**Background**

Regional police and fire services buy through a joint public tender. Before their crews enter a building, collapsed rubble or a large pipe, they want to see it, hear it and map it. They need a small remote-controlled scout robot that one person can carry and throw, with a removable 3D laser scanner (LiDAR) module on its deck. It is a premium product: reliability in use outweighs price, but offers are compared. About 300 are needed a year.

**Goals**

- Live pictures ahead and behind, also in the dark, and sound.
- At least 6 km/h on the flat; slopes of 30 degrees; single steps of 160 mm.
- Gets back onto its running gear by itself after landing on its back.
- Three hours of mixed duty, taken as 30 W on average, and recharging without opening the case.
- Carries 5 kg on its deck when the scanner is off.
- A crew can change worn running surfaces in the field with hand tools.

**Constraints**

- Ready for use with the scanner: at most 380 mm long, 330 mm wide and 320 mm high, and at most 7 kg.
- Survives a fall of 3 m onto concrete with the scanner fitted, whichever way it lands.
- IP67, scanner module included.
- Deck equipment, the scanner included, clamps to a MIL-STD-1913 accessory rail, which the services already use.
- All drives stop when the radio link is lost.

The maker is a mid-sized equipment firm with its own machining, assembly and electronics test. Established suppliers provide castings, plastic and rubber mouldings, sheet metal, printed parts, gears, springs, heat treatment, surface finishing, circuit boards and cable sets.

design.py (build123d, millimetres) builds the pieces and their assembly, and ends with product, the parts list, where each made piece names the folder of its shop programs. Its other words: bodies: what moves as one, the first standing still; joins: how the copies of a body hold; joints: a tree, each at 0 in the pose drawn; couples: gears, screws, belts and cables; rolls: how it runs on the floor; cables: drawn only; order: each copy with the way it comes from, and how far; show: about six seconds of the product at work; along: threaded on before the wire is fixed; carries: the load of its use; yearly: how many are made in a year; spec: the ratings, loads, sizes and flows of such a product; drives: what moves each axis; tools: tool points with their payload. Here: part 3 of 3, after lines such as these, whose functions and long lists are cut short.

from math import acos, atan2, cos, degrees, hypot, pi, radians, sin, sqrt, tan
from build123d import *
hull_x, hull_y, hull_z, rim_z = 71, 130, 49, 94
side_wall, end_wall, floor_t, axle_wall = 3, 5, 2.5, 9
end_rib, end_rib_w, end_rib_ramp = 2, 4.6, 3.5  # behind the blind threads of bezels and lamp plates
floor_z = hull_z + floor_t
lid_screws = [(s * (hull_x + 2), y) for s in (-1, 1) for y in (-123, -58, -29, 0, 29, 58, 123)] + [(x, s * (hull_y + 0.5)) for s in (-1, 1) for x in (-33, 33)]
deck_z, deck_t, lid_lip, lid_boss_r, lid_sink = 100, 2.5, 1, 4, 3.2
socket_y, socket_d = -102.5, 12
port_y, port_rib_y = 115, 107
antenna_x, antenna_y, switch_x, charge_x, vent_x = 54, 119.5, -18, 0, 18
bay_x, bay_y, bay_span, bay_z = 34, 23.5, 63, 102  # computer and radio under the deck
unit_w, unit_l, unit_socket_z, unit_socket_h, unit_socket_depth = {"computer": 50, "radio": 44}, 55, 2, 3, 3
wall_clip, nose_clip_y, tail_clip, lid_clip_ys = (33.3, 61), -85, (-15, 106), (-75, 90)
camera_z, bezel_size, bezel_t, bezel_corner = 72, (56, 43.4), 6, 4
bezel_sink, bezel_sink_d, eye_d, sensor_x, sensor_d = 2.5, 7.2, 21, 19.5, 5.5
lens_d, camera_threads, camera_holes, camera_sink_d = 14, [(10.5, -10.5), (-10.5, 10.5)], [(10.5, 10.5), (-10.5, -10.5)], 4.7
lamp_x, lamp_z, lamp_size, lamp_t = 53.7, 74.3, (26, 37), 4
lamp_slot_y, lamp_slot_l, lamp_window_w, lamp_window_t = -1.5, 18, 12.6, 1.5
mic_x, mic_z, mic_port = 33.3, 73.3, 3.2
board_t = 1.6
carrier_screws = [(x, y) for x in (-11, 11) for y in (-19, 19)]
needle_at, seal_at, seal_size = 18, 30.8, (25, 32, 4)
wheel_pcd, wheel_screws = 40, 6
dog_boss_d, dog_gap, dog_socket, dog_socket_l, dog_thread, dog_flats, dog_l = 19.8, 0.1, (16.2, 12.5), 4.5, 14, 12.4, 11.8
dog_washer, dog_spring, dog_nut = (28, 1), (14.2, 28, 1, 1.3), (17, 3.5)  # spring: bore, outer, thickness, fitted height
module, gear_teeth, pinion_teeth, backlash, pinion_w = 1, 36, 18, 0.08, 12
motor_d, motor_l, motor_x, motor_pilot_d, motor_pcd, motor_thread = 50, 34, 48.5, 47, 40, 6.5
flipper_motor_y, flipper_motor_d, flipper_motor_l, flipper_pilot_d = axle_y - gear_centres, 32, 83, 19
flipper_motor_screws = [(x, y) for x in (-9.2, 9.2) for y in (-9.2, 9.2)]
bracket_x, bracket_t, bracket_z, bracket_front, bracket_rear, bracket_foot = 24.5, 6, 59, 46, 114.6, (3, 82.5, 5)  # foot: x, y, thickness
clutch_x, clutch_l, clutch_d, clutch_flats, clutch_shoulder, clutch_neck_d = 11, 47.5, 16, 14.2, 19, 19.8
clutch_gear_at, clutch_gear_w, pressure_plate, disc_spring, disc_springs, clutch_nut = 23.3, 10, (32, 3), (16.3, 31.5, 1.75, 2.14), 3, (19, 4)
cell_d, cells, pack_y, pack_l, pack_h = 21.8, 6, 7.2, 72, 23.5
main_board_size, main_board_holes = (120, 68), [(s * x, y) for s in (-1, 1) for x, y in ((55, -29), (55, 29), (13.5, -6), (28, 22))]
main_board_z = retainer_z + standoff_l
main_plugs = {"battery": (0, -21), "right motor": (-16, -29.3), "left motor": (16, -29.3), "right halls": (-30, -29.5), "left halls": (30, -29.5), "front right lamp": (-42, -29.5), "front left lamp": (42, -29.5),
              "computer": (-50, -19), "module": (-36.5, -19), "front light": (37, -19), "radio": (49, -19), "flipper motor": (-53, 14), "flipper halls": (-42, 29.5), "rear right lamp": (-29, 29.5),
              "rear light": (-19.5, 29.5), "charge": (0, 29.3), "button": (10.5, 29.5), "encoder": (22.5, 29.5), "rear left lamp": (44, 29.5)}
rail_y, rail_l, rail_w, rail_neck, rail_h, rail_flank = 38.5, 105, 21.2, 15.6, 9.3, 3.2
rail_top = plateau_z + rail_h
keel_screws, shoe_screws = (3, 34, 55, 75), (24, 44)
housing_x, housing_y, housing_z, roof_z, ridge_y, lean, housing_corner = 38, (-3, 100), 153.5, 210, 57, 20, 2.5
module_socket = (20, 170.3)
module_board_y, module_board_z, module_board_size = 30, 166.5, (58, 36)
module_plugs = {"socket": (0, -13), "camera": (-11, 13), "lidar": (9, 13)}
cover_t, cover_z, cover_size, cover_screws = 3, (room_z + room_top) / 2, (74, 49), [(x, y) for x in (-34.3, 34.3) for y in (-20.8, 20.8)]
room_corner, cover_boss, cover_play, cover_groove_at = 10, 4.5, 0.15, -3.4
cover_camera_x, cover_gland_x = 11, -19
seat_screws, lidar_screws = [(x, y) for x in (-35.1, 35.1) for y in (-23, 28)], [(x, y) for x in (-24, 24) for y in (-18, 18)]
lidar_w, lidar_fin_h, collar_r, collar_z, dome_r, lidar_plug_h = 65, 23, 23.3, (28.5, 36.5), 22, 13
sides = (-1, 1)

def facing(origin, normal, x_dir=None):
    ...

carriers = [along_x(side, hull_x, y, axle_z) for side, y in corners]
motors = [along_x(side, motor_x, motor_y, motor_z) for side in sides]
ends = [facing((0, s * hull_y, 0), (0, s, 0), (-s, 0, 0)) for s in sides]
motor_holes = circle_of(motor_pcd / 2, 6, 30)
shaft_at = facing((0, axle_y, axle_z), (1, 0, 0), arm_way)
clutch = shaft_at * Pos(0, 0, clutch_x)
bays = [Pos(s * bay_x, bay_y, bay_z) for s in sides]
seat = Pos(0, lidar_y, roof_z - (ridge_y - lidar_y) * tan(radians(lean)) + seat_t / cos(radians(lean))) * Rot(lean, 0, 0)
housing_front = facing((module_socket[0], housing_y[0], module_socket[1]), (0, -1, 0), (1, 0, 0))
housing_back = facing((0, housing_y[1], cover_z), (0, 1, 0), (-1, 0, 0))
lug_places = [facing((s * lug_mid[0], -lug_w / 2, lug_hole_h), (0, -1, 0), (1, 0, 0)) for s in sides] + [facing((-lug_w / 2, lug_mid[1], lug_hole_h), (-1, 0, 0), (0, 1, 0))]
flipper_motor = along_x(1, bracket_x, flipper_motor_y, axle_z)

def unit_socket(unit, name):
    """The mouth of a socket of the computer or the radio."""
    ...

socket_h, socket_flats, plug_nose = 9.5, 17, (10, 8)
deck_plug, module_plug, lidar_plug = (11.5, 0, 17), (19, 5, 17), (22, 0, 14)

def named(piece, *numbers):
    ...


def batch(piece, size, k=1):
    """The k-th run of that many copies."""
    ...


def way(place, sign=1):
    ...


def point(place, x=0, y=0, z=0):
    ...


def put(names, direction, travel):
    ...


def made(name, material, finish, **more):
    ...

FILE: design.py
def bought(name, what, **more):
    return {name: {"bought": what, **more}}


def thread(male, d, pitch, start, end):
    return {"male": male, "d": d, "pitch": pitch, "from": list(start), "to": list(end)}


def stud_thread(d, length):
    return [thread(True, d, 1, (0, 0, 0), (0, 0, -length))]


black, alloy, sheet_alloy, gear_steel = "#1d1d1e anodised", "aluminium 6061-T6", "aluminium 5052-H32", "case-hardening steel 16MnCr5"
wheel_motor_name = "flat brushless gear motor 50 x 34 mm, outer rotor with a 10:1 planetary stage inside its stator, 24 V 100 W 5700 rpm, with Hall sensors"
flipper_motor_name = "brushless gear motor 32 mm, outer rotor 24 V 40 W 8000 rpm, high-torque planetary head 190:1 (8 N m, 12 N m briefly), with Hall sensors and spring-applied brake"
lidar_name = "3D LiDAR 360 x 59 degrees, 12 V 6.5 W, IP67"
encoder_name = "off-axis absolute magnetic encoder 5 V, 14 bit"
ABOVE, BELOW, RIGHT, LEFT = (0, 0, 1), (0, 0, -1), (-1, 0, 0), (1, 0, 0)
outward, inward, hands = [RIGHT, LEFT, RIGHT, LEFT], [LEFT, RIGHT, LEFT, RIGHT], ("right", "left")
wheel_names = [f"{hand} {end} wheel" for end in ("front", "rear") for hand in hands]
wheel_joints = [f"{hand} wheels" for hand in hands] + wheel_names[2:]

pieces = {}
for entry in [
    *[made(name, alloy, black) for name in ("Hull", "Lid", "Bezel", "Lamp plate", "Carrier", "Rail", "Rail jaw", "Pedestal", "Shoe", "Module housing", "Module cover", "Lidar plate", "Guard boss")],
    *[made(name, alloy, "aluminium") for name in ("Motor clamp", "Flipper bracket", "Battery retainer")],
    *[made(name, "phosphor bronze", "bronze") for name in ("Drive dog", "Dog washer", "Clutch hub", "Pressure plate")],
    *[made(name, "aluminium 7075-T6", black) for name in ("Front axle", "Rear axle", "Flipper hub", "Bridge", "Cross arch", "Long arch")],
    *[made(name, gear_steel, "blackened steel") for name in ("Pinion", "Axle gear", "Clutch gear")],
    *[made(name, "acrylic", "clear") for name in ("Camera window", "Lamp window")],
    *[made(name, "foam", "black foam") for name in ("Bezel gasket", "Lamp gasket")],
    *[made(name, "PA6-GF30", "#1d1d1e plastic") for name in ("Wheel hub", "Flipper")],
    *[made(name, "FR4", "green plastic") for name in ("Main board", "Module board")],
    made("Lamp board", "FR4", "black plastic"),
    made("Tyre", "TPU", "#222223 rubber"),
    made("Wheel cap", sheet_alloy, black),
    made("Flipper cap", sheet_alloy, "#38383a anodised"),
    made("Flipper shaft", "alloy steel 42CrMo4", "nickel"),
    *[made(name, "foam", "dark grey foam") for name in ("Battery pad", "Battery bed", "End cushion", "Side cushion")],
    made("Board insulator", "PET", "white plastic"),
    bought("Wheel motor", wheel_motor_name, material="aluminium", finish="dark grey paint", grams=225, threads=[thread(False, 3, 0.5, (x, y, 0), (x, y, -motor_thread)) for x, y in motor_holes]),
    bought("Wheel motor shaft", wheel_motor_name, material="steel", finish="steel", grams=10),
    bought("Flipper motor", flipper_motor_name, material="steel", finish="dark grey paint", grams=320, threads=[thread(False, 3, 0.5, (x, y, 0), (x, y, -6)) for x, y in flipper_motor_screws]),
    bought("Flipper motor shaft", flipper_motor_name, material="steel", finish="steel", grams=13),
    bought("Encoder ring", encoder_name, material="steel", finish="blackened steel", grams=4),
    bought("Encoder head", encoder_name, material="plastic", finish="blue plastic", grams=3),
    bought("Belt", "toothed belt HTD 608-8M-12", material="rubber CR", finish="#1a1a1a rubber", grams=40),
    *[bought(f"Small {ring} ring", "BEARING 6803") for ring in ("inner", "outer")],
    bought("Needle bearing", "drawn cup needle roller bearing HK2512, 25x32x12, static rating 15 kN", material="bearing steel 100Cr6", finish="steel", grams=20),
    bought("Needle race", "hardened and ground inner ring LR20x25x12.5", material="bearing steel 100Cr6", finish="steel", grams=16),
    bought("Thrust washer", "steel-backed PTFE thrust washer 18x32x1.5, 250 MPa", material="steel", finish="steel", grams=6),
    bought("Lip seal", "rotary shaft seal 25x32x4, stainless spring", material="rubber NBR", finish="black rubber", grams=2),
    bought("Carrier O-ring", "ORING 27.5x1.5"),
    bought("Shaft O-ring", "ORING 12x1.2"),
    bought("Screw O-ring", "ORING 4x1"),
    *[bought(f"{name} seal", f"O-ring {size}", material="rubber NBR", finish="black rubber", grams=grams) for name, size, grams in (("Lid", "240 x 2", 3), ("Cover", "64 x 1.5", 0.5), ("Plate", "73 x 1.5", 0.5))],
    bought("Thermal pad", "self-adhesive thermal gap pad 40 x 50 x 1.5, 3 W/mK", material="silicone", finish="grey rubber", grams=8),
    bought("Cheek bush", "wrapped plain bearing 8x10x6, PTFE-lined", material="steel", finish="steel", grams=1.2),
    bought("Shaft bush", "flanged bronze-backed PTFE plain bearing 12x14x12, 250 MPa", material="phosphor bronze", finish="bronze", grams=5),
    bought("Loom clip", "self-adhesive nylon wire saddle 14 x 8, latching", material="PA6", finish="white plastic", grams=0.3),
    bought("Rear circlip", "circlip DIN 471 17x1", material="spring steel", finish="blackened steel", grams=0.9),
    bought("Dog spring", "disc spring DIN 2093 B 28, free height 1.8, 1000 N as fitted", material="spring steel", finish="blackened steel", grams=3.6),
    bought("Disc spring", "disc spring DIN 2093 A 31.5, free height 2.45, 2400 N as fitted", material="spring steel", finish="blackened steel", grams=7.8),
    *[bought(name, f"thin panel nut M{d}x1, {flats} across flats, {height} high", material="stainless steel", finish="stainless steel", grams=grams, threads=[thread(False, d, 1, (0, 0, 0), (0, 0, height))])
      for name, d, (flats, height), grams in (("Dog nut", dog_thread, dog_nut, 2.8), ("Clutch nut", clutch_d, clutch_nut, 4))],
    *[bought(f"{name} dowel", "ISO2338 3x10") for name in ("Bracket", "Lid")],
    bought("Cross pin", "ISO2338 4x16"),
    bought("Standoff", "STANDOFF M3x6"),
    bought("Battery", "lithium-ion pack 6S1P 21700, 21.6 V 4.5 Ah 30 A, with protection board, balancer and thermistor", material="plastic", finish="blue plastic", grams=450),
    bought("Computer", "video computer module 5 V 5 W", material="aluminium", finish="aluminium", grams=38),
    bought("Radio", "mesh radio module 5 V 5 W", material="aluminium", finish="aluminium", grams=36),
    bought("Camera", "board camera 5 V 0.7 W, low light, with M12 lens", material="plastic", finish="#55565a plastic", grams=12, threads=[thread(False, 2, 0.4, (x, y, 0), (x, y, -5)) for x, y in camera_threads]),
    bought("Microphone", "electret microphone with waterproof membrane", material="aluminium", finish="black plastic", grams=0.5),
    bought("Light sensor", "potted ambient light sensor 3.3 V", material="plastic", finish="black plastic", grams=0.5),
    bought("Antenna", "low-profile antenna 1.4 GHz, IP67, M8x1 stud", material="plastic", finish="black plastic", grams=6, threads=stud_thread(8, 9)),
    bought("Power button", "latching push button 12 mm, 36 V 2 A, IP67", material="aluminium", finish=black, grams=6, threads=stud_thread(12, 9)),
    bought("Charge socket", "charge socket M8x1 with screw cap, 30 V 4 A, IP67", material="brass", finish=black, grams=6, threads=stud_thread(8, 9)),
    bought("Vent", "membrane pressure vent M6, IP67", material="plastic", finish="black plastic", grams=1, threads=stud_thread(6, 7)),
    bought("Deck socket", "push-pull socket M12x1, 10 pins, IP68", material="brass", finish="chrome", grams=12, threads=stud_thread(12, 9)),
    bought("Module socket", "push-pull socket M12x1, 10 pins, IP68, black", material="brass", finish="black plastic", grams=12, threads=stud_thread(12, 9)),
    bought("Deck plug", "push-pull plug, 10 pins, IP68, short", material="brass", finish="#2a2a2c plastic", grams=14),
    bought("Module plug", "push-pull plug, 10 pins, IP68", material="brass", finish="black plastic", grams=16),
    bought("Lidar plug", "M12 plug, 12 pins, IP67", material="plastic", finish="black plastic", grams=12),
    bought("Cable gland", "GLAND M12", finish="black plastic"),
    bought("Lidar", lidar_name, material="aluminium", finish="aluminium", grams=245, threads=[thread(False, 3, 0.5, (x, y, 0), (x, y, 5)) for x, y in lidar_screws]),
    bought("Lidar dome", lidar_name, material="PC", finish="#1fa9a6 plastic", grams=20),
    # all screws are A4-80 stainless, bright or blackened, and set with medium threadlocker
    *[bought(f"{name} screw", size, material="stainless steel", finish=finish) for size, finish, names in (
        ("ISO4762 M2x6", "blackened steel", ["Guard"]), ("ISO10642 M2x8", "stainless steel", ["Camera"]), ("ISO4762 M2x12", "stainless steel", ["Module camera"]),
        ("ISO4762 M2.5x6", "blackened steel", ["Bridge"]), ("ISO4762 M2.5x10", "stainless steel", ["Encoder"]), ("ISO4762 M3x10", "blackened steel", ["Lid", "Bracket", "Flipper motor"]),
        ("ISO4762 M3x16", "stainless steel", ["Clamp"]), ("ISO4762 M3x40", "stainless steel", ["Web"]), ("ISO4762 M3x30", "blackened steel", ["Jaw"]), ("ISO4762 M4x10", "stainless steel", ["Carrier", "Rail", "Keel"]),
        ("ISO7380 M4x20", "stainless steel", ["Dog"]), ("ISO7380 M2.5x6", "blackened steel", ["Bay", "Module board", "Plate"]), ("ISO7380 M2.5x8", "stainless steel", ["Flipper cap", "Cover"]),
        ("ISO7380 M3x6", "stainless steel", ["Board", "Lidar"]), ("ISO7380 M3x8", "stainless steel", ["Bezel", "Lamp", "Retainer", "Wheel motor"]),
        ("ISO7380 M4x10", "blackened steel", ["Wheel", "Flipper"]), ("ISO7380 M4x12", "blackened steel", ["Shoe"])) for name in names],
]:
    pieces.update(entry)

bodies, joins, joints, couples, order = {"hull": ["Hull-1"]}, [], [], [], [{"put": ["Hull-1"]}]
axle_names = named("Front axle", 1, 2) + named("Rear axle", 1, 2)

# cameras, lamps and microphones
for k, end in enumerate(ends, 1):
    out, pair = way(end), (2 * k - 1, 2 * k)
    joins += [[f"Light sensor-{k}", "Hull-1", "glue"], [f"Microphone-{k}", "Hull-1", "glue"]]
    joins += [join for j in pair for join in ([f"Lamp board-{j}", "Hull-1", "glue"], [f"Lamp window-{j}", f"Lamp plate-{j}", "glue"])]
    order += [{"put": [f"Camera-{k}"], "path": [[0, -4 * out[1], 0], [0, 0, 45]]}, put(batch("Camera screw", 2, k), out, 16), put(f"Light sensor-{k}", way(end, -1), 12), put(named("Lamp board", *pair), out, 10),
              {"group": f"bezel {k}", "steps": [{"put": [f"Bezel-{k}"]}, put(f"Camera window-{k}", way(end, -1), 8), put(f"Bezel gasket-{k}", way(end, -1), 8)]},
              put(f"@bezel {k}", out, 12), put(batch("Bezel screw", 4, k), out, 14)]
    for j in pair:
        order += [{"group": f"lamp {j}", "steps": [{"put": [f"Lamp plate-{j}"]}, put(f"Lamp window-{j}", way(end, -1), 8), put(f"Lamp gasket-{j}", way(end, -1), 8)]},
                  put(f"@lamp {j}", out, 12), put(batch("Lamp screw", 4, j), out, 14)]
joins += [[clip, "Hull-1", "glue"] for clip in batch("Loom clip", 6)] + [[clip, "Lid-1", "glue"] for clip in named("Loom clip", 7, 8)]
order += [put(named("Microphone", 1, 2), way(ends[0], -1), 8), *[put(batch("Loom clip", 2, k), way(end, -1), 4) for k, end in enumerate(ends, 1)], put(named("Loom clip", 5, 6), ABOVE, 45)]

# wheel ends and wheel drives
# Each wheel end is built on the bench, where every ring is pressed by its own face; its screws go in from the side, behind the axle's flange
# The nut is set on a degreased thread wetted with high-strength threadlocker, which keeps the slip from working it loose
for k, (name, joint, place, out, into, shaft) in enumerate(zip(wheel_names, wheel_joints, carriers, outward, inward, axle_names), 1):
    bodies[name] = [shaft, *batch("Small inner ring", 2, k), *[f"{piece}-{k}" for piece in ("Needle race", "Wheel hub", "Tyre", "Wheel cap")], *batch("Wheel screw", wheel_screws, k)]
    joints.append({"name": joint, "type": "hinge", "on": "hull", "moves": name, "at": point(place, z=needle_at), "axis": [1, 0, 0]})
    joins += [[f"{piece}-{k}", f"Carrier-{k}", "press"] for piece in ("Needle bearing", "Lip seal")] + [[ring, shaft, "press"] for ring in (f"Needle race-{k}", *batch("Small inner ring", 2, k))]
    steps = [{"put": [f"Carrier-{k}"]}, put(f"Thrust washer-{k}", out, 22), put(f"Needle bearing-{k}", out, 20), put(f"Lip seal-{k}", out, 8),
             {"group": f"axle {k}", "steps": [{"put": [shaft]}, put(f"Needle race-{k}", into, 48)]}, put(f"@axle {k}", out, 52),
             *[put([f"Small outer ring-{j}", f"Small inner ring-{j}"], into, 16) for j in (2 * k, 2 * k - 1)], put(f"Carrier O-ring-{k}", into, 14), *[put(f"Rear circlip-{k - 2}", into, 5)] * (k > 2)]
    order += [{"group": f"wheel end {k}", "steps": steps}, put(f"@wheel end {k}", out, 18),
              *[{"put": [screw], "path": [[14 * out[0], 0, 0], [0, 0.8 * y * out[0], -0.8 * x]]} for screw, (x, y) in zip(batch("Carrier screw", 4, k), carrier_screws)]]
for k, (hand, out, into) in enumerate(zip(hands, outward, inward), 1):
    front, rear, slip_clutch = wheel_names[k - 1], wheel_names[k + 1], [f"{piece}-{k}" for piece in ("Axle gear", "Dog washer", "Dog spring", "Dog nut")]
    bodies[front] += [f"Drive dog-{k}", *slip_clutch, f"Dog screw-{k}", f"Screw O-ring-{k + 6}"]
    bodies[rear] += [f"Rear circlip-{k}", f"Shaft bush-{k}", f"Shaft O-ring-{k}"]
    bodies[f"{hand} motor"] = [f"Wheel motor shaft-{k}", f"Pinion-{k}"]
    joints.append({"name": f"{hand} motor", "type": "hinge", "on": "hull", "moves": f"{hand} motor", "at": point(motors[k - 1]), "axis": [1, 0, 0]})
    couples += [{"follows": f"{hand} motor", "drive": f"{hand} wheels", "ratio": -gear_teeth / pinion_teeth, "between": [f"Pinion-{k}", f"Axle gear-{k}"]},
                {"follows": rear, "drive": f"{hand} wheels", "between": [f"Wheel hub-{k + 2}", f"Wheel hub-{k}"], "belt": f"Belt-{k}"}]
    joins += [[f"Rear circlip-{k}", f"Rear axle-{k}", "snap"], [f"Shaft bush-{k}", f"Rear axle-{k}", "press"], [f"Pinion-{k}", f"Wheel motor shaft-{k}", "glue"], [f"Dog nut-{k}", f"Drive dog-{k}", "glue"]]
    order += [{"group": f"slip clutch {k}", "steps": [{"put": [f"Drive dog-{k}"]}, *[put(name, into, 14) for name in slip_clutch]]},
              {"put": [f"@slip clutch {k}"], "path": [[4.7 * into[0], 0, 0], [0, 0, 40]]}, put(f"Screw O-ring-{k + 6}", out, 52), put(f"Dog screw-{k}", out, 70),
              {"group": f"motor {k}", "steps": [{"put": [f"Wheel motor-{k}", f"Wheel motor shaft-{k}"]}, put(f"Pinion-{k}", out, 14), put(f"Motor clamp-{k}", ABOVE, 30), put(batch("Wheel motor screw", 2, k), out, 12)]},
              {"put": [f"@motor {k}"], "path": [[7 * into[0], 0, 0], [0, 0, 45]]}, put(batch("Clamp screw", 2, k), ABOVE, 25)]

# flipper drive
# The clutch gear slips on its cone at 18 N m, set by the nut on the bench: 2400 N at a friction of 0.12, or 2900 N at 0.10 of the 3900 N that the springs may give.
# Its nut too is locked with high-strength threadlocker
clutch_stack = ["Clutch gear-1", "Pressure plate-1", *batch("Disc spring", disc_springs), "Clutch nut-1"]
bodies["flippers"] = ["Flipper shaft-1", "Clutch hub-1", *clutch_stack, "Cross pin-1", "Encoder ring-1", "Small inner ring-9",
                      *[name for piece in ("Flipper hub", "Flipper", "Flipper cap", "Flipper screw") for name in named(piece, 1, 2)], *batch("Flipper cap screw", 12)]
bodies["flipper motor"] = ["Flipper motor shaft-1", "Pinion-3"]
joints += [{"name": "flippers", "type": "hinge", "on": "hull", "moves": "flippers", "at": point(shaft_at), "axis": [-1, 0, 0]},
           {"name": "flipper motor", "type": "hinge", "on": "hull", "moves": "flipper motor", "at": point(flipper_motor), "axis": [-1, 0, 0]}]
couples.append({"follows": "flipper motor", "drive": "flippers", "ratio": -gear_teeth / pinion_teeth, "between": ["Pinion-3", "Clutch gear-1"]})
joins += [["Pinion-3", "Flipper motor shaft-1", "glue"], ["Cheek bush-1", "Flipper bracket-1", "press"], ["Small inner ring-9", "Clutch hub-1", "press"], ["Encoder ring-1", "Clutch hub-1", "glue"],
          ["Cross pin-1", "Flipper shaft-1", "glue"], *[[dowel, "Hull-1", "press"] for dowel in named("Bracket dowel", 1, 2) + named("Lid dowel", 1, 2)]]  # glue: retaining compound
joins.append(["Clutch nut-1", "Clutch hub-1", "glue"])
order += [put(named("Bracket dowel", 1, 2) + named("Lid dowel", 1, 2), ABOVE, 12),
          {"group": "clutch", "steps": [{"put": ["Clutch hub-1"]}, put(["Small outer ring-9", "Small inner ring-9"], RIGHT, 22), *[put(name, LEFT, 26) for name in clutch_stack]]},
          {"group": "flipper drive", "steps": [{"put": ["Flipper bracket-1"]}, put("Cheek bush-1", LEFT, 8), put("Pinion-3", ABOVE, 30), put(["Flipper motor-1", "Flipper motor shaft-1"], RIGHT, 50),
                                               put(batch("Flipper motor screw", 4), LEFT, 35), put("@clutch", LEFT, 45), put("Encoder ring-1", RIGHT, 25),
                                               put("Encoder head-1", RIGHT, 25), put(named("Encoder screw", 1, 2), RIGHT, 25)]},
          put("@flipper drive", ABOVE, 45), put([*named("Bracket screw", 1, 2), "Web screw-1"], ABOVE, 45), put("Flipper shaft-1", RIGHT, 270), put("Cross pin-1", way(clutch * facing((0, 0, 0), (0, -1, 0))), 25),
          *[put(f"{piece}-{k}", out, 45) for k, out in enumerate(outward[:2], 1) for piece in ("Shaft O-ring", "Shaft bush")]]

# battery, main board and lid
standoffs, cushions = batch("Standoff", len(main_board_holes)), ["Battery bed-1", *named("End cushion", 1, 2), *named("Side cushion", 1, 2)]

joins += [[standoff, "Battery retainer-1", "press"] for standoff in standoffs] + [[sheet, "Battery retainer-1", "glue"] for sheet in ("Battery pad-1", "Board insulator-1")]
joins += [[cushion, "Battery-1", "glue"] for cushion in cushions] + [[pad, "Lid-1", "glue"] for pad in named("Thermal pad", 1, 2)]
order += [{"group": "pack", "steps": [{"put": ["Battery-1"]}, *[put(cushion, side, 8) for cushion, side in zip(cushions, (BELOW, way(ends[0]), way(ends[1]), RIGHT, LEFT))]]}, put("@pack", ABOVE, 50),
          {"group": "retainer", "steps": [{"put": ["Battery retainer-1"]}, put(standoffs, BELOW, 8), put("Battery pad-1", BELOW, 8), put("Board insulator-1", ABOVE, 8)]},
          put("@retainer", ABOVE, 25), put(batch("Retainer screw", 4), ABOVE, 25), put("Main board-1", ABOVE, 20), put(batch("Board screw", len(main_board_holes)), ABOVE, 20),
          {"group": "lid", "steps": [{"put": ["Lid-1"]}, put(named("Thermal pad", 1, 2), BELOW, 18), put(["Computer-1", "Radio-1"], BELOW, 18), put(batch("Bay screw", 4), BELOW, 16), put(named("Loom clip", 7, 8), BELOW, 12),
                                     put(["Antenna-1", "Antenna-2", "Power button-1", "Charge socket-1", "Vent-1", "Deck socket-1"], ABOVE, 35), put("Lid seal-1", BELOW, 6),
                                     put("Rail-1", ABOVE, 15), put(batch("Rail screw", 3), ABOVE, 20)]},
          put("@lid", ABOVE, 35), put(batch("Lid screw", len(lid_screws)), ABOVE, 20)]

# LiDAR module
lean_up, back = way(seat), way(housing_back)
joins += [["Camera window-3", "Module cover-1", "glue"], ["Deck plug-1", "Deck socket-1", "press"], ["Module plug-1", "Module socket-1", "press"], ["Lidar plug-1", "Lidar-1", "press"], ["Guard boss-1", "Cross arch-1", "glue"],
          *[[jaw, "Rail-1", "clamp"] for jaw in named("Rail jaw", 1, 2)], *[[jaw, "Pedestal-1", "clamp"] for jaw in named("Rail jaw", 1, 2)]]
order += [{"group": "cover", "steps": [{"put": ["Module cover-1"]}, put("Camera-3", way(housing_back, -1), 8), put(batch("Module camera screw", 2), way(housing_back, -1), 16),
                                       put("Camera window-3", back, 6), put("Cable gland-1", back, 12), put("Cover seal-1", way(housing_back, -1), 20)]},
          {"group": "lidar", "steps": [{"put": ["Lidar plate-1"]}, put(named("Screw O-ring", 3, 4, 5, 6), lean_up, 6), put(["Lidar-1", "Lidar dome-1"], lean_up, 15),
                                       put(batch("Lidar screw", 4), way(seat, -1), 10), put("Plate seal-1", way(seat, -1), 6)]},
          {"group": "module", "steps": [{"put": ["Shoe-1"]}, put("Pedestal-1", BELOW, 10), put(batch("Keel screw", len(keel_screws)), BELOW, 25), put("Module housing-1", ABOVE, 10),
                                        put(named("Screw O-ring", 1, 2), ABOVE, 55), put(named("Shoe screw", 1, 2), ABOVE, 65),
                                        put("Module board-1", ABOVE, 50), put(batch("Module board screw", 4), ABOVE, 50), put("Module socket-1", way(housing_front), 12),
                                        put("@cover", back, 20), put(batch("Cover screw", 4), back, 12), put("@lidar", lean_up, 12), put(batch("Plate screw", 4), lean_up, 40),
                                        put("Lidar plug-1", way(seat * facing((0, 0, 0), (0, 1, 0))), 12), put("Bridge-1", ABOVE, 45), put(named("Bridge screw", 1, 2), ABOVE, 12),
                                        {"group": "arch", "steps": [{"put": ["Cross arch-1"]}, put("Guard boss-1", way(seat, -1), 15)]},
                                        put("@arch", lean_up, 65), put("Long arch-1", lean_up, 86), put(named("Guard screw", 1, 2), way(seat * lug_places[0]), 12),
                                        put(named("Guard screw", 3, 4), RIGHT, 14)]},
          put("@module", ABOVE, 20), put("Rail jaw-1", RIGHT, 6), put("Rail jaw-2", LEFT, 6), put("Jaw screw-1", RIGHT, 35), put("Jaw screw-2", LEFT, 35),
          put("Deck plug-1", ABOVE, 12), put("Module plug-1", way(housing_front), 12)]

# wheels, belts and flippers
for k, out in enumerate(outward[:2], 1):
    order += [put(named("Wheel hub", k, k + 2), out, 45), put(f"Belt-{k}", out, 45), put(named("Tyre", k, k + 2), out, 30), put(named("Wheel cap", k, k + 2), out, 12),
              put(batch("Wheel screw", wheel_screws, k) + batch("Wheel screw", wheel_screws, k + 2), out, 20),
              put(f"Flipper hub-{k}", out, 30), put(f"Flipper-{k}", out, 20), put(f"Flipper cap-{k}", out, 8), put([*batch("Flipper cap screw", 6, k), f"Flipper screw-{k}"], out, 16)]


# Electrics
#   21.6 V, 30 A from the battery's protection board, by XT30, a 15 A fuse and the main switch. The power button holds that switch on: pressed again, it cuts all drives.
#     wheel motors: an 8 A three-phase bridge each on the main board, limited to 6.5 A (0.7 N m an ampere at the wheels), by a phase lead and a Hall lead
#     flipper motor: a third bridge, limited to 2.3 A (15 N m), by a phase lead; its Halls and its brake (0.15 A, low-side switch) by a second lead
#     deck socket: 2 A fuse, then the module cable to the module board, which makes 12 V 0.6 A for the LiDAR and 5 V 0.15 A for its camera
#     charge socket: 25.2 V 3 A from the mains charger, which holds current, then voltage, and switches off at 0.2 A; behind the blocking diode and the fuse the cells end at 4.16 V.
#       The pack's own board balances them, and refuses a charge when its thermistor is under 0 or over 45 C
#   5 V, 4 A from the main board's converter: computer (with both cameras and microphones), radio, Halls, flipper encoder, four lamp boards on two low-side switches
#   3.3 V, 0.2 A from its regulator: controller, inertial sensor, two light sensors
#   Data: controller to computer by UART; computer to radio and to the deck socket by Ethernet and USB; radio to two antennas by coax
#   Plugs of different voltage are of different size or series, so none fits another's socket
#   Loom clips hold the leads in nose and tail, outside the walls that shut in the gears. Each lead between lid and hull is 100 mm longer than drawn,
#   so that the lid can be laid aside: this loop lies over the main board, between the clips
def cable(d, *corners, finish="black rubber", bend=3.2):
    """A cable along straight runs, rounded at each corner to a radius of so many diameters."""
    corners = [Vector(c) for c in corners]
    runs = [(b - a).normalized() for a, b in zip(corners, corners[1:])]
    stops = [(corners[0], runs[0])]
    for corner, before, after in zip(corners[1:], runs, runs[1:]):
        lead = bend * d * tan(acos(before.dot(after)) / 2)
        stops += [(corner - before * lead, before)] * ((corner - before * lead - stops[-1][0]).length > 0.5) + [(corner + after * lead, after)]
    stops += [(corners[-1], runs[-1])] * ((corners[-1] - stops[-1][0]).length > 0.5)
    return {"d": d, "finish": finish, "through": [["hull", [round(v, 2) for v in at], [round(v, 3) for v in heading]] for at, heading in stops]}


lane_z, floor_lane, plug_z, edge_z, unit_z = 95.3, floor_z + 4, main_board_z + board_t + 4, main_board_z + board_t + 1.2, bay_z + unit_socket_z
wall_y, motor_end, board_front, board_rear = hull_y - end_wall, motor_x - motor_l, pack_y - main_board_size[1] / 2, pack_y + main_board_size[1] / 2
port_z, lamp_lead_z, nook_y = deck_z - 9, lamp_z + lamp_slot_y, wall_y - 4.5


def down_to(name, z=lane_z):
    """From above into an upright plug of the main board."""
    x, y = main_plugs[name]
    return (x, pack_y + y, z), (x, pack_y + y, plug_z)


def from_lamp(side, end):
    """From a lamp along the end wall, through its clip."""
    return [(side * x, end * y, z) for x, y, z in ((lamp_x, wall_y, lamp_lead_z), (lamp_x, nook_y - 0.5, lamp_lead_z), (wall_clip[0] + 8, nook_y, wall_clip[1]), (wall_clip[0] - 8, nook_y, wall_clip[1]))]


def between_motors(x):
    """The way from the nose: through the clip on the floor, and up between the wheel motors."""
    return (x, nose_clip_y - 12, floor_lane), (x, nose_clip_y + 13, floor_lane), (x, -54, lane_z), (x, -37, lane_z)


def into_unit(unit, name, lead):
    """Straight into a socket of the computer or the radio, from so far before it."""
    mouth = bays[unit == "radio"] * unit_socket(unit, name)
    return point(mouth, z=lead), point(mouth, z=-unit_socket_depth)


def up_to(unit, name, lane_x):
    """From the lane before or behind the computer or the radio, up into a socket."""
    before, inside = into_unit(unit, name, 6)
    return (lane_x, -19 if before[1] < bay_y else 65, lane_z), before, inside


def under_deck(x):
    """Forward through the clip under the rear deck."""
    return (x, lid_clip_ys[1] + 10, lane_z), (x, lid_clip_ys[1] - 15, lane_z)


def module_plug_at(name):
    x, y = module_plugs[name]
    return (x, module_board_y + y, 182), (x, module_board_y + y, module_board_z + board_t + 4)


flipper_motor_end, gland_x, camera_tail_z = bracket_x - flipper_motor_l, -cover_gland_x, camera_z - 6.5
lidar_tip, module_tip = lidar_w / 2 + lidar_plug[0] + lidar_plug[2], housing_y[0] - socket_h - module_plug[0] - module_plug[2]
flipper_plug, module_plug_xy = [(x, pack_y + y) for x, y in (main_plugs["flipper motor"], main_plugs["module"])]
cables = [
    *[cable(2, (s * 2.5, pack_y - pack_l / 2, 73), (s * 2.5, -42, 73), (s * 2.5, -42, edge_z + 1.3), (s * 2.5, board_front, edge_z + 1.3), finish=colour) for s, colour in zip(sides, ("black rubber", "red rubber"))],  # battery
    *[cable(2.4, (s * motor_end, -58, 87), (s * 6.5, -58, 87), (s * 6.5, -43, 87), (s * 16, -32, edge_z), (s * 16, board_front, edge_z), finish="yellow rubber") for s in sides],  # wheel motors
    *[cable(1.5, (s * motor_end, -65, 92), (s * 9.5, -65, 92), (s * 9.5, -37, 93), *down_to(f"{hand} halls"), finish="grey rubber") for s, hand in zip(sides, hands)],
    cable(2, (flipper_motor_end, 58, 85), (-65.3, 58, 85), (-65.3, 44, 94.5), (*flipper_plug, 97.8), (*flipper_plug, plug_z + 1), finish="yellow rubber"),
    cable(1.5, (flipper_motor_end, 55, 83.5), (-63.5, 55, 84.5), (-63, 44, 92), *down_to("flipper halls"), finish="grey rubber"),
    cable(1.5, (22.5, 105, 87), (22.5, 105, lane_z), *down_to("encoder"), finish="grey rubber"),
    *[cable(1.4, *from_lamp(s, -1), (s * 4.4, -108, floor_lane), *between_motors(s * 4.4), *down_to(f"front {hand} lamp"), finish="white rubber") for s, hand in zip(sides, hands)],
    cable(1.4, *from_lamp(-1, 1), (-24, 108, wall_clip[1]), (-29, 102, lane_z), *down_to("rear right lamp"), finish="white rubber"),
    cable(1.4, *from_lamp(1, 1), (17, 119, wall_clip[1]), (17, 119, 88), (15, 106, 88), (14, 99, lane_z), (14, 50, lane_z), *down_to("rear left lamp"), finish="white rubber"),
    cable(1.2, (sensor_x, 2 + end_rib - wall_y, camera_z), (sensor_x, -112, camera_z), (1.5, -104, floor_lane), *between_motors(1.5), *down_to("front light"), finish="grey rubber"),
    cable(1.2, (-sensor_x, wall_y - end_rib - 2, camera_z), (-sensor_x, 105, camera_z), (-sensor_x, 102, lane_z), *down_to("rear light"), finish="grey rubber"),
    *[cable(1.2, (s * mic_x, 4 - wall_y, mic_z), (s * mic_x, -110, mic_z), (s * 2.9, -104, floor_lane), *between_motors(s * 2.9), *up_to("computer", f"{hand} microphone", x), finish="grey rubber")
      for s, hand, x in zip(sides, hands, (-38, -27))],
    cable(1.5, (0, 12 - wall_y, camera_tail_z), (0, -108, camera_tail_z), *between_motors(-1), *up_to("computer", "front camera", -21)),  # cameras
    cable(1.5, (0, wall_y - 12, camera_tail_z), (0, tail_clip[1], camera_tail_z), (-6, tail_clip[1], floor_lane), (-27, tail_clip[1], floor_lane), (-24, 102, lane_z), *up_to("computer", "rear camera", -22)),
    cable(1.5, (-1.5, socket_y, port_z), (-1.5, socket_y, 84), (-1.5, -91, 84), (-1.5, -84, lane_z), (-1.5, -30, lane_z), (-24, -17, lane_z), (*module_plug_xy, 97.6), (*module_plug_xy, plug_z + 2.5), finish="red rubber"),  # deck socket
    cable(1.8, (1.5, socket_y, port_z), (1.5, socket_y, 84), (1.5, -91, 84), (1.5, -84, lane_z), (1.5, -37, lane_z), *up_to("computer", "deck", -14), finish="blue rubber"),
    *[cable(2, into_unit(unit, "power", 0)[1], *down_to(unit, unit_z), finish="red rubber") for unit in ("computer", "radio")],
    cable(1.8, *into_unit("computer", "link", 5)[::-1], *into_unit("radio", "link", 5), finish="blue rubber"),
    cable(1.1, (antenna_x, antenna_y, port_z), (antenna_x, antenna_y, 86), (12, antenna_y, 89.5), (4, 106, 90), *under_deck(4), *up_to("radio", "left antenna", 20)),  # antennas
    cable(1.1, (-antenna_x, antenna_y, port_z), (-antenna_x, antenna_y, 86), (-30, 104, 90), *under_deck(2), *up_to("radio", "right antenna", 14)),
    cable(1.4, (switch_x, port_y, deck_z - 13), (switch_x, port_y, 81), (-4, 104, 81), *under_deck(-4), *down_to("button"), finish="red rubber"),
    cable(2, (charge_x, port_y, deck_z - 12), (charge_x, port_y, 80.5), (charge_x, 102, 80.5), *under_deck(charge_x), (charge_x, 56, lane_z), (charge_x, 46, edge_z), (charge_x, board_rear, edge_z), finish="red rubber"),
    cable(4.5, (module_socket[0], module_tip, module_socket[1]), (module_socket[0], module_tip - 5, module_socket[1]), (0, socket_y, 176), (0, socket_y, deck_z + socket_h + deck_plug[0] + deck_plug[2]), bend=4.8),  # module cable
    cable(2.2, (module_socket[0], housing_y[0] + 9, module_socket[1]), (module_socket[0], 13, module_socket[1]), (18, 21, 183), *module_plug_at("socket")),
    cable(1.5, (-cover_camera_x, housing_y[1] - cover_boss - 12, cover_z - 6.5), (-cover_camera_x, 62, cover_z - 6.5), *module_plug_at("camera")),
    cable(6, point(seat, 0, lidar_tip, lidar_plug_h), point(seat, 0, lidar_tip + 5, lidar_plug_h), (5, 154, 247), (gland_x, 156, cover_z), (gland_x, 72, cover_z), bend=5),  # LiDAR cable, and its cores
    cable(2.2, (gland_x, 72, cover_z), (gland_x, 62, cover_z), *module_plug_at("lidar"), finish="grey rubber"),
]

product = {
    "name": "Throwable scout robot with LiDAR module",
    "yearly": 300,
    "pieces": pieces,
    "bodies": bodies,
    "joins": joins,
    "joints": joints,
    "couples": couples,
    "drives": [*[{"joint": f"{hand} wheels", "by": [f"Wheel motor-{k}", f"Wheel motor shaft-{k}"], "rated": 3, "peak": 4.5, "speed": 1476} for k, hand in enumerate(hands, 1)],
               {"joint": "flippers", "by": ["Flipper motor-1", "Flipper motor shaft-1"], "rated": 12, "peak": 15, "speed": 120, "brake": True}],
    "tools": [{"on": "Rail-1", "at": [0, rail_y, rail_top], "payload_kg": 5}],
    "rolls": {"along": [0, -1, 0], "wheels": [[joint, f"Tyre-{k}"] for k, joint in enumerate(wheel_joints, 1)]},
    "carries": [{"on": ["Rail-1"], "newtons": 50}],
    "cables": cables,
    "order": order,
    "show": [{"light": True, "seconds": 0.5}, {"move": {"roll": 300}, "seconds": 1.5}, {"move": {"flippers": 190}, "seconds": 2}, {"move": {"roll": 0, "flippers": 60}, "seconds": 1.5}, {"move": {"flippers": 0}, "seconds": 1}],
    "spec": {"size": [300, 337, None], "grams": 6000, "volts": 21.6, "watts": 30, "ip": 67, "run_hours": 3,
             "loads": [{"joint": "flippers", "newton_metres": 18}, *[{"joint": f"{hand} wheels", "newton_metres": 4.5} for hand in hands]]},
}
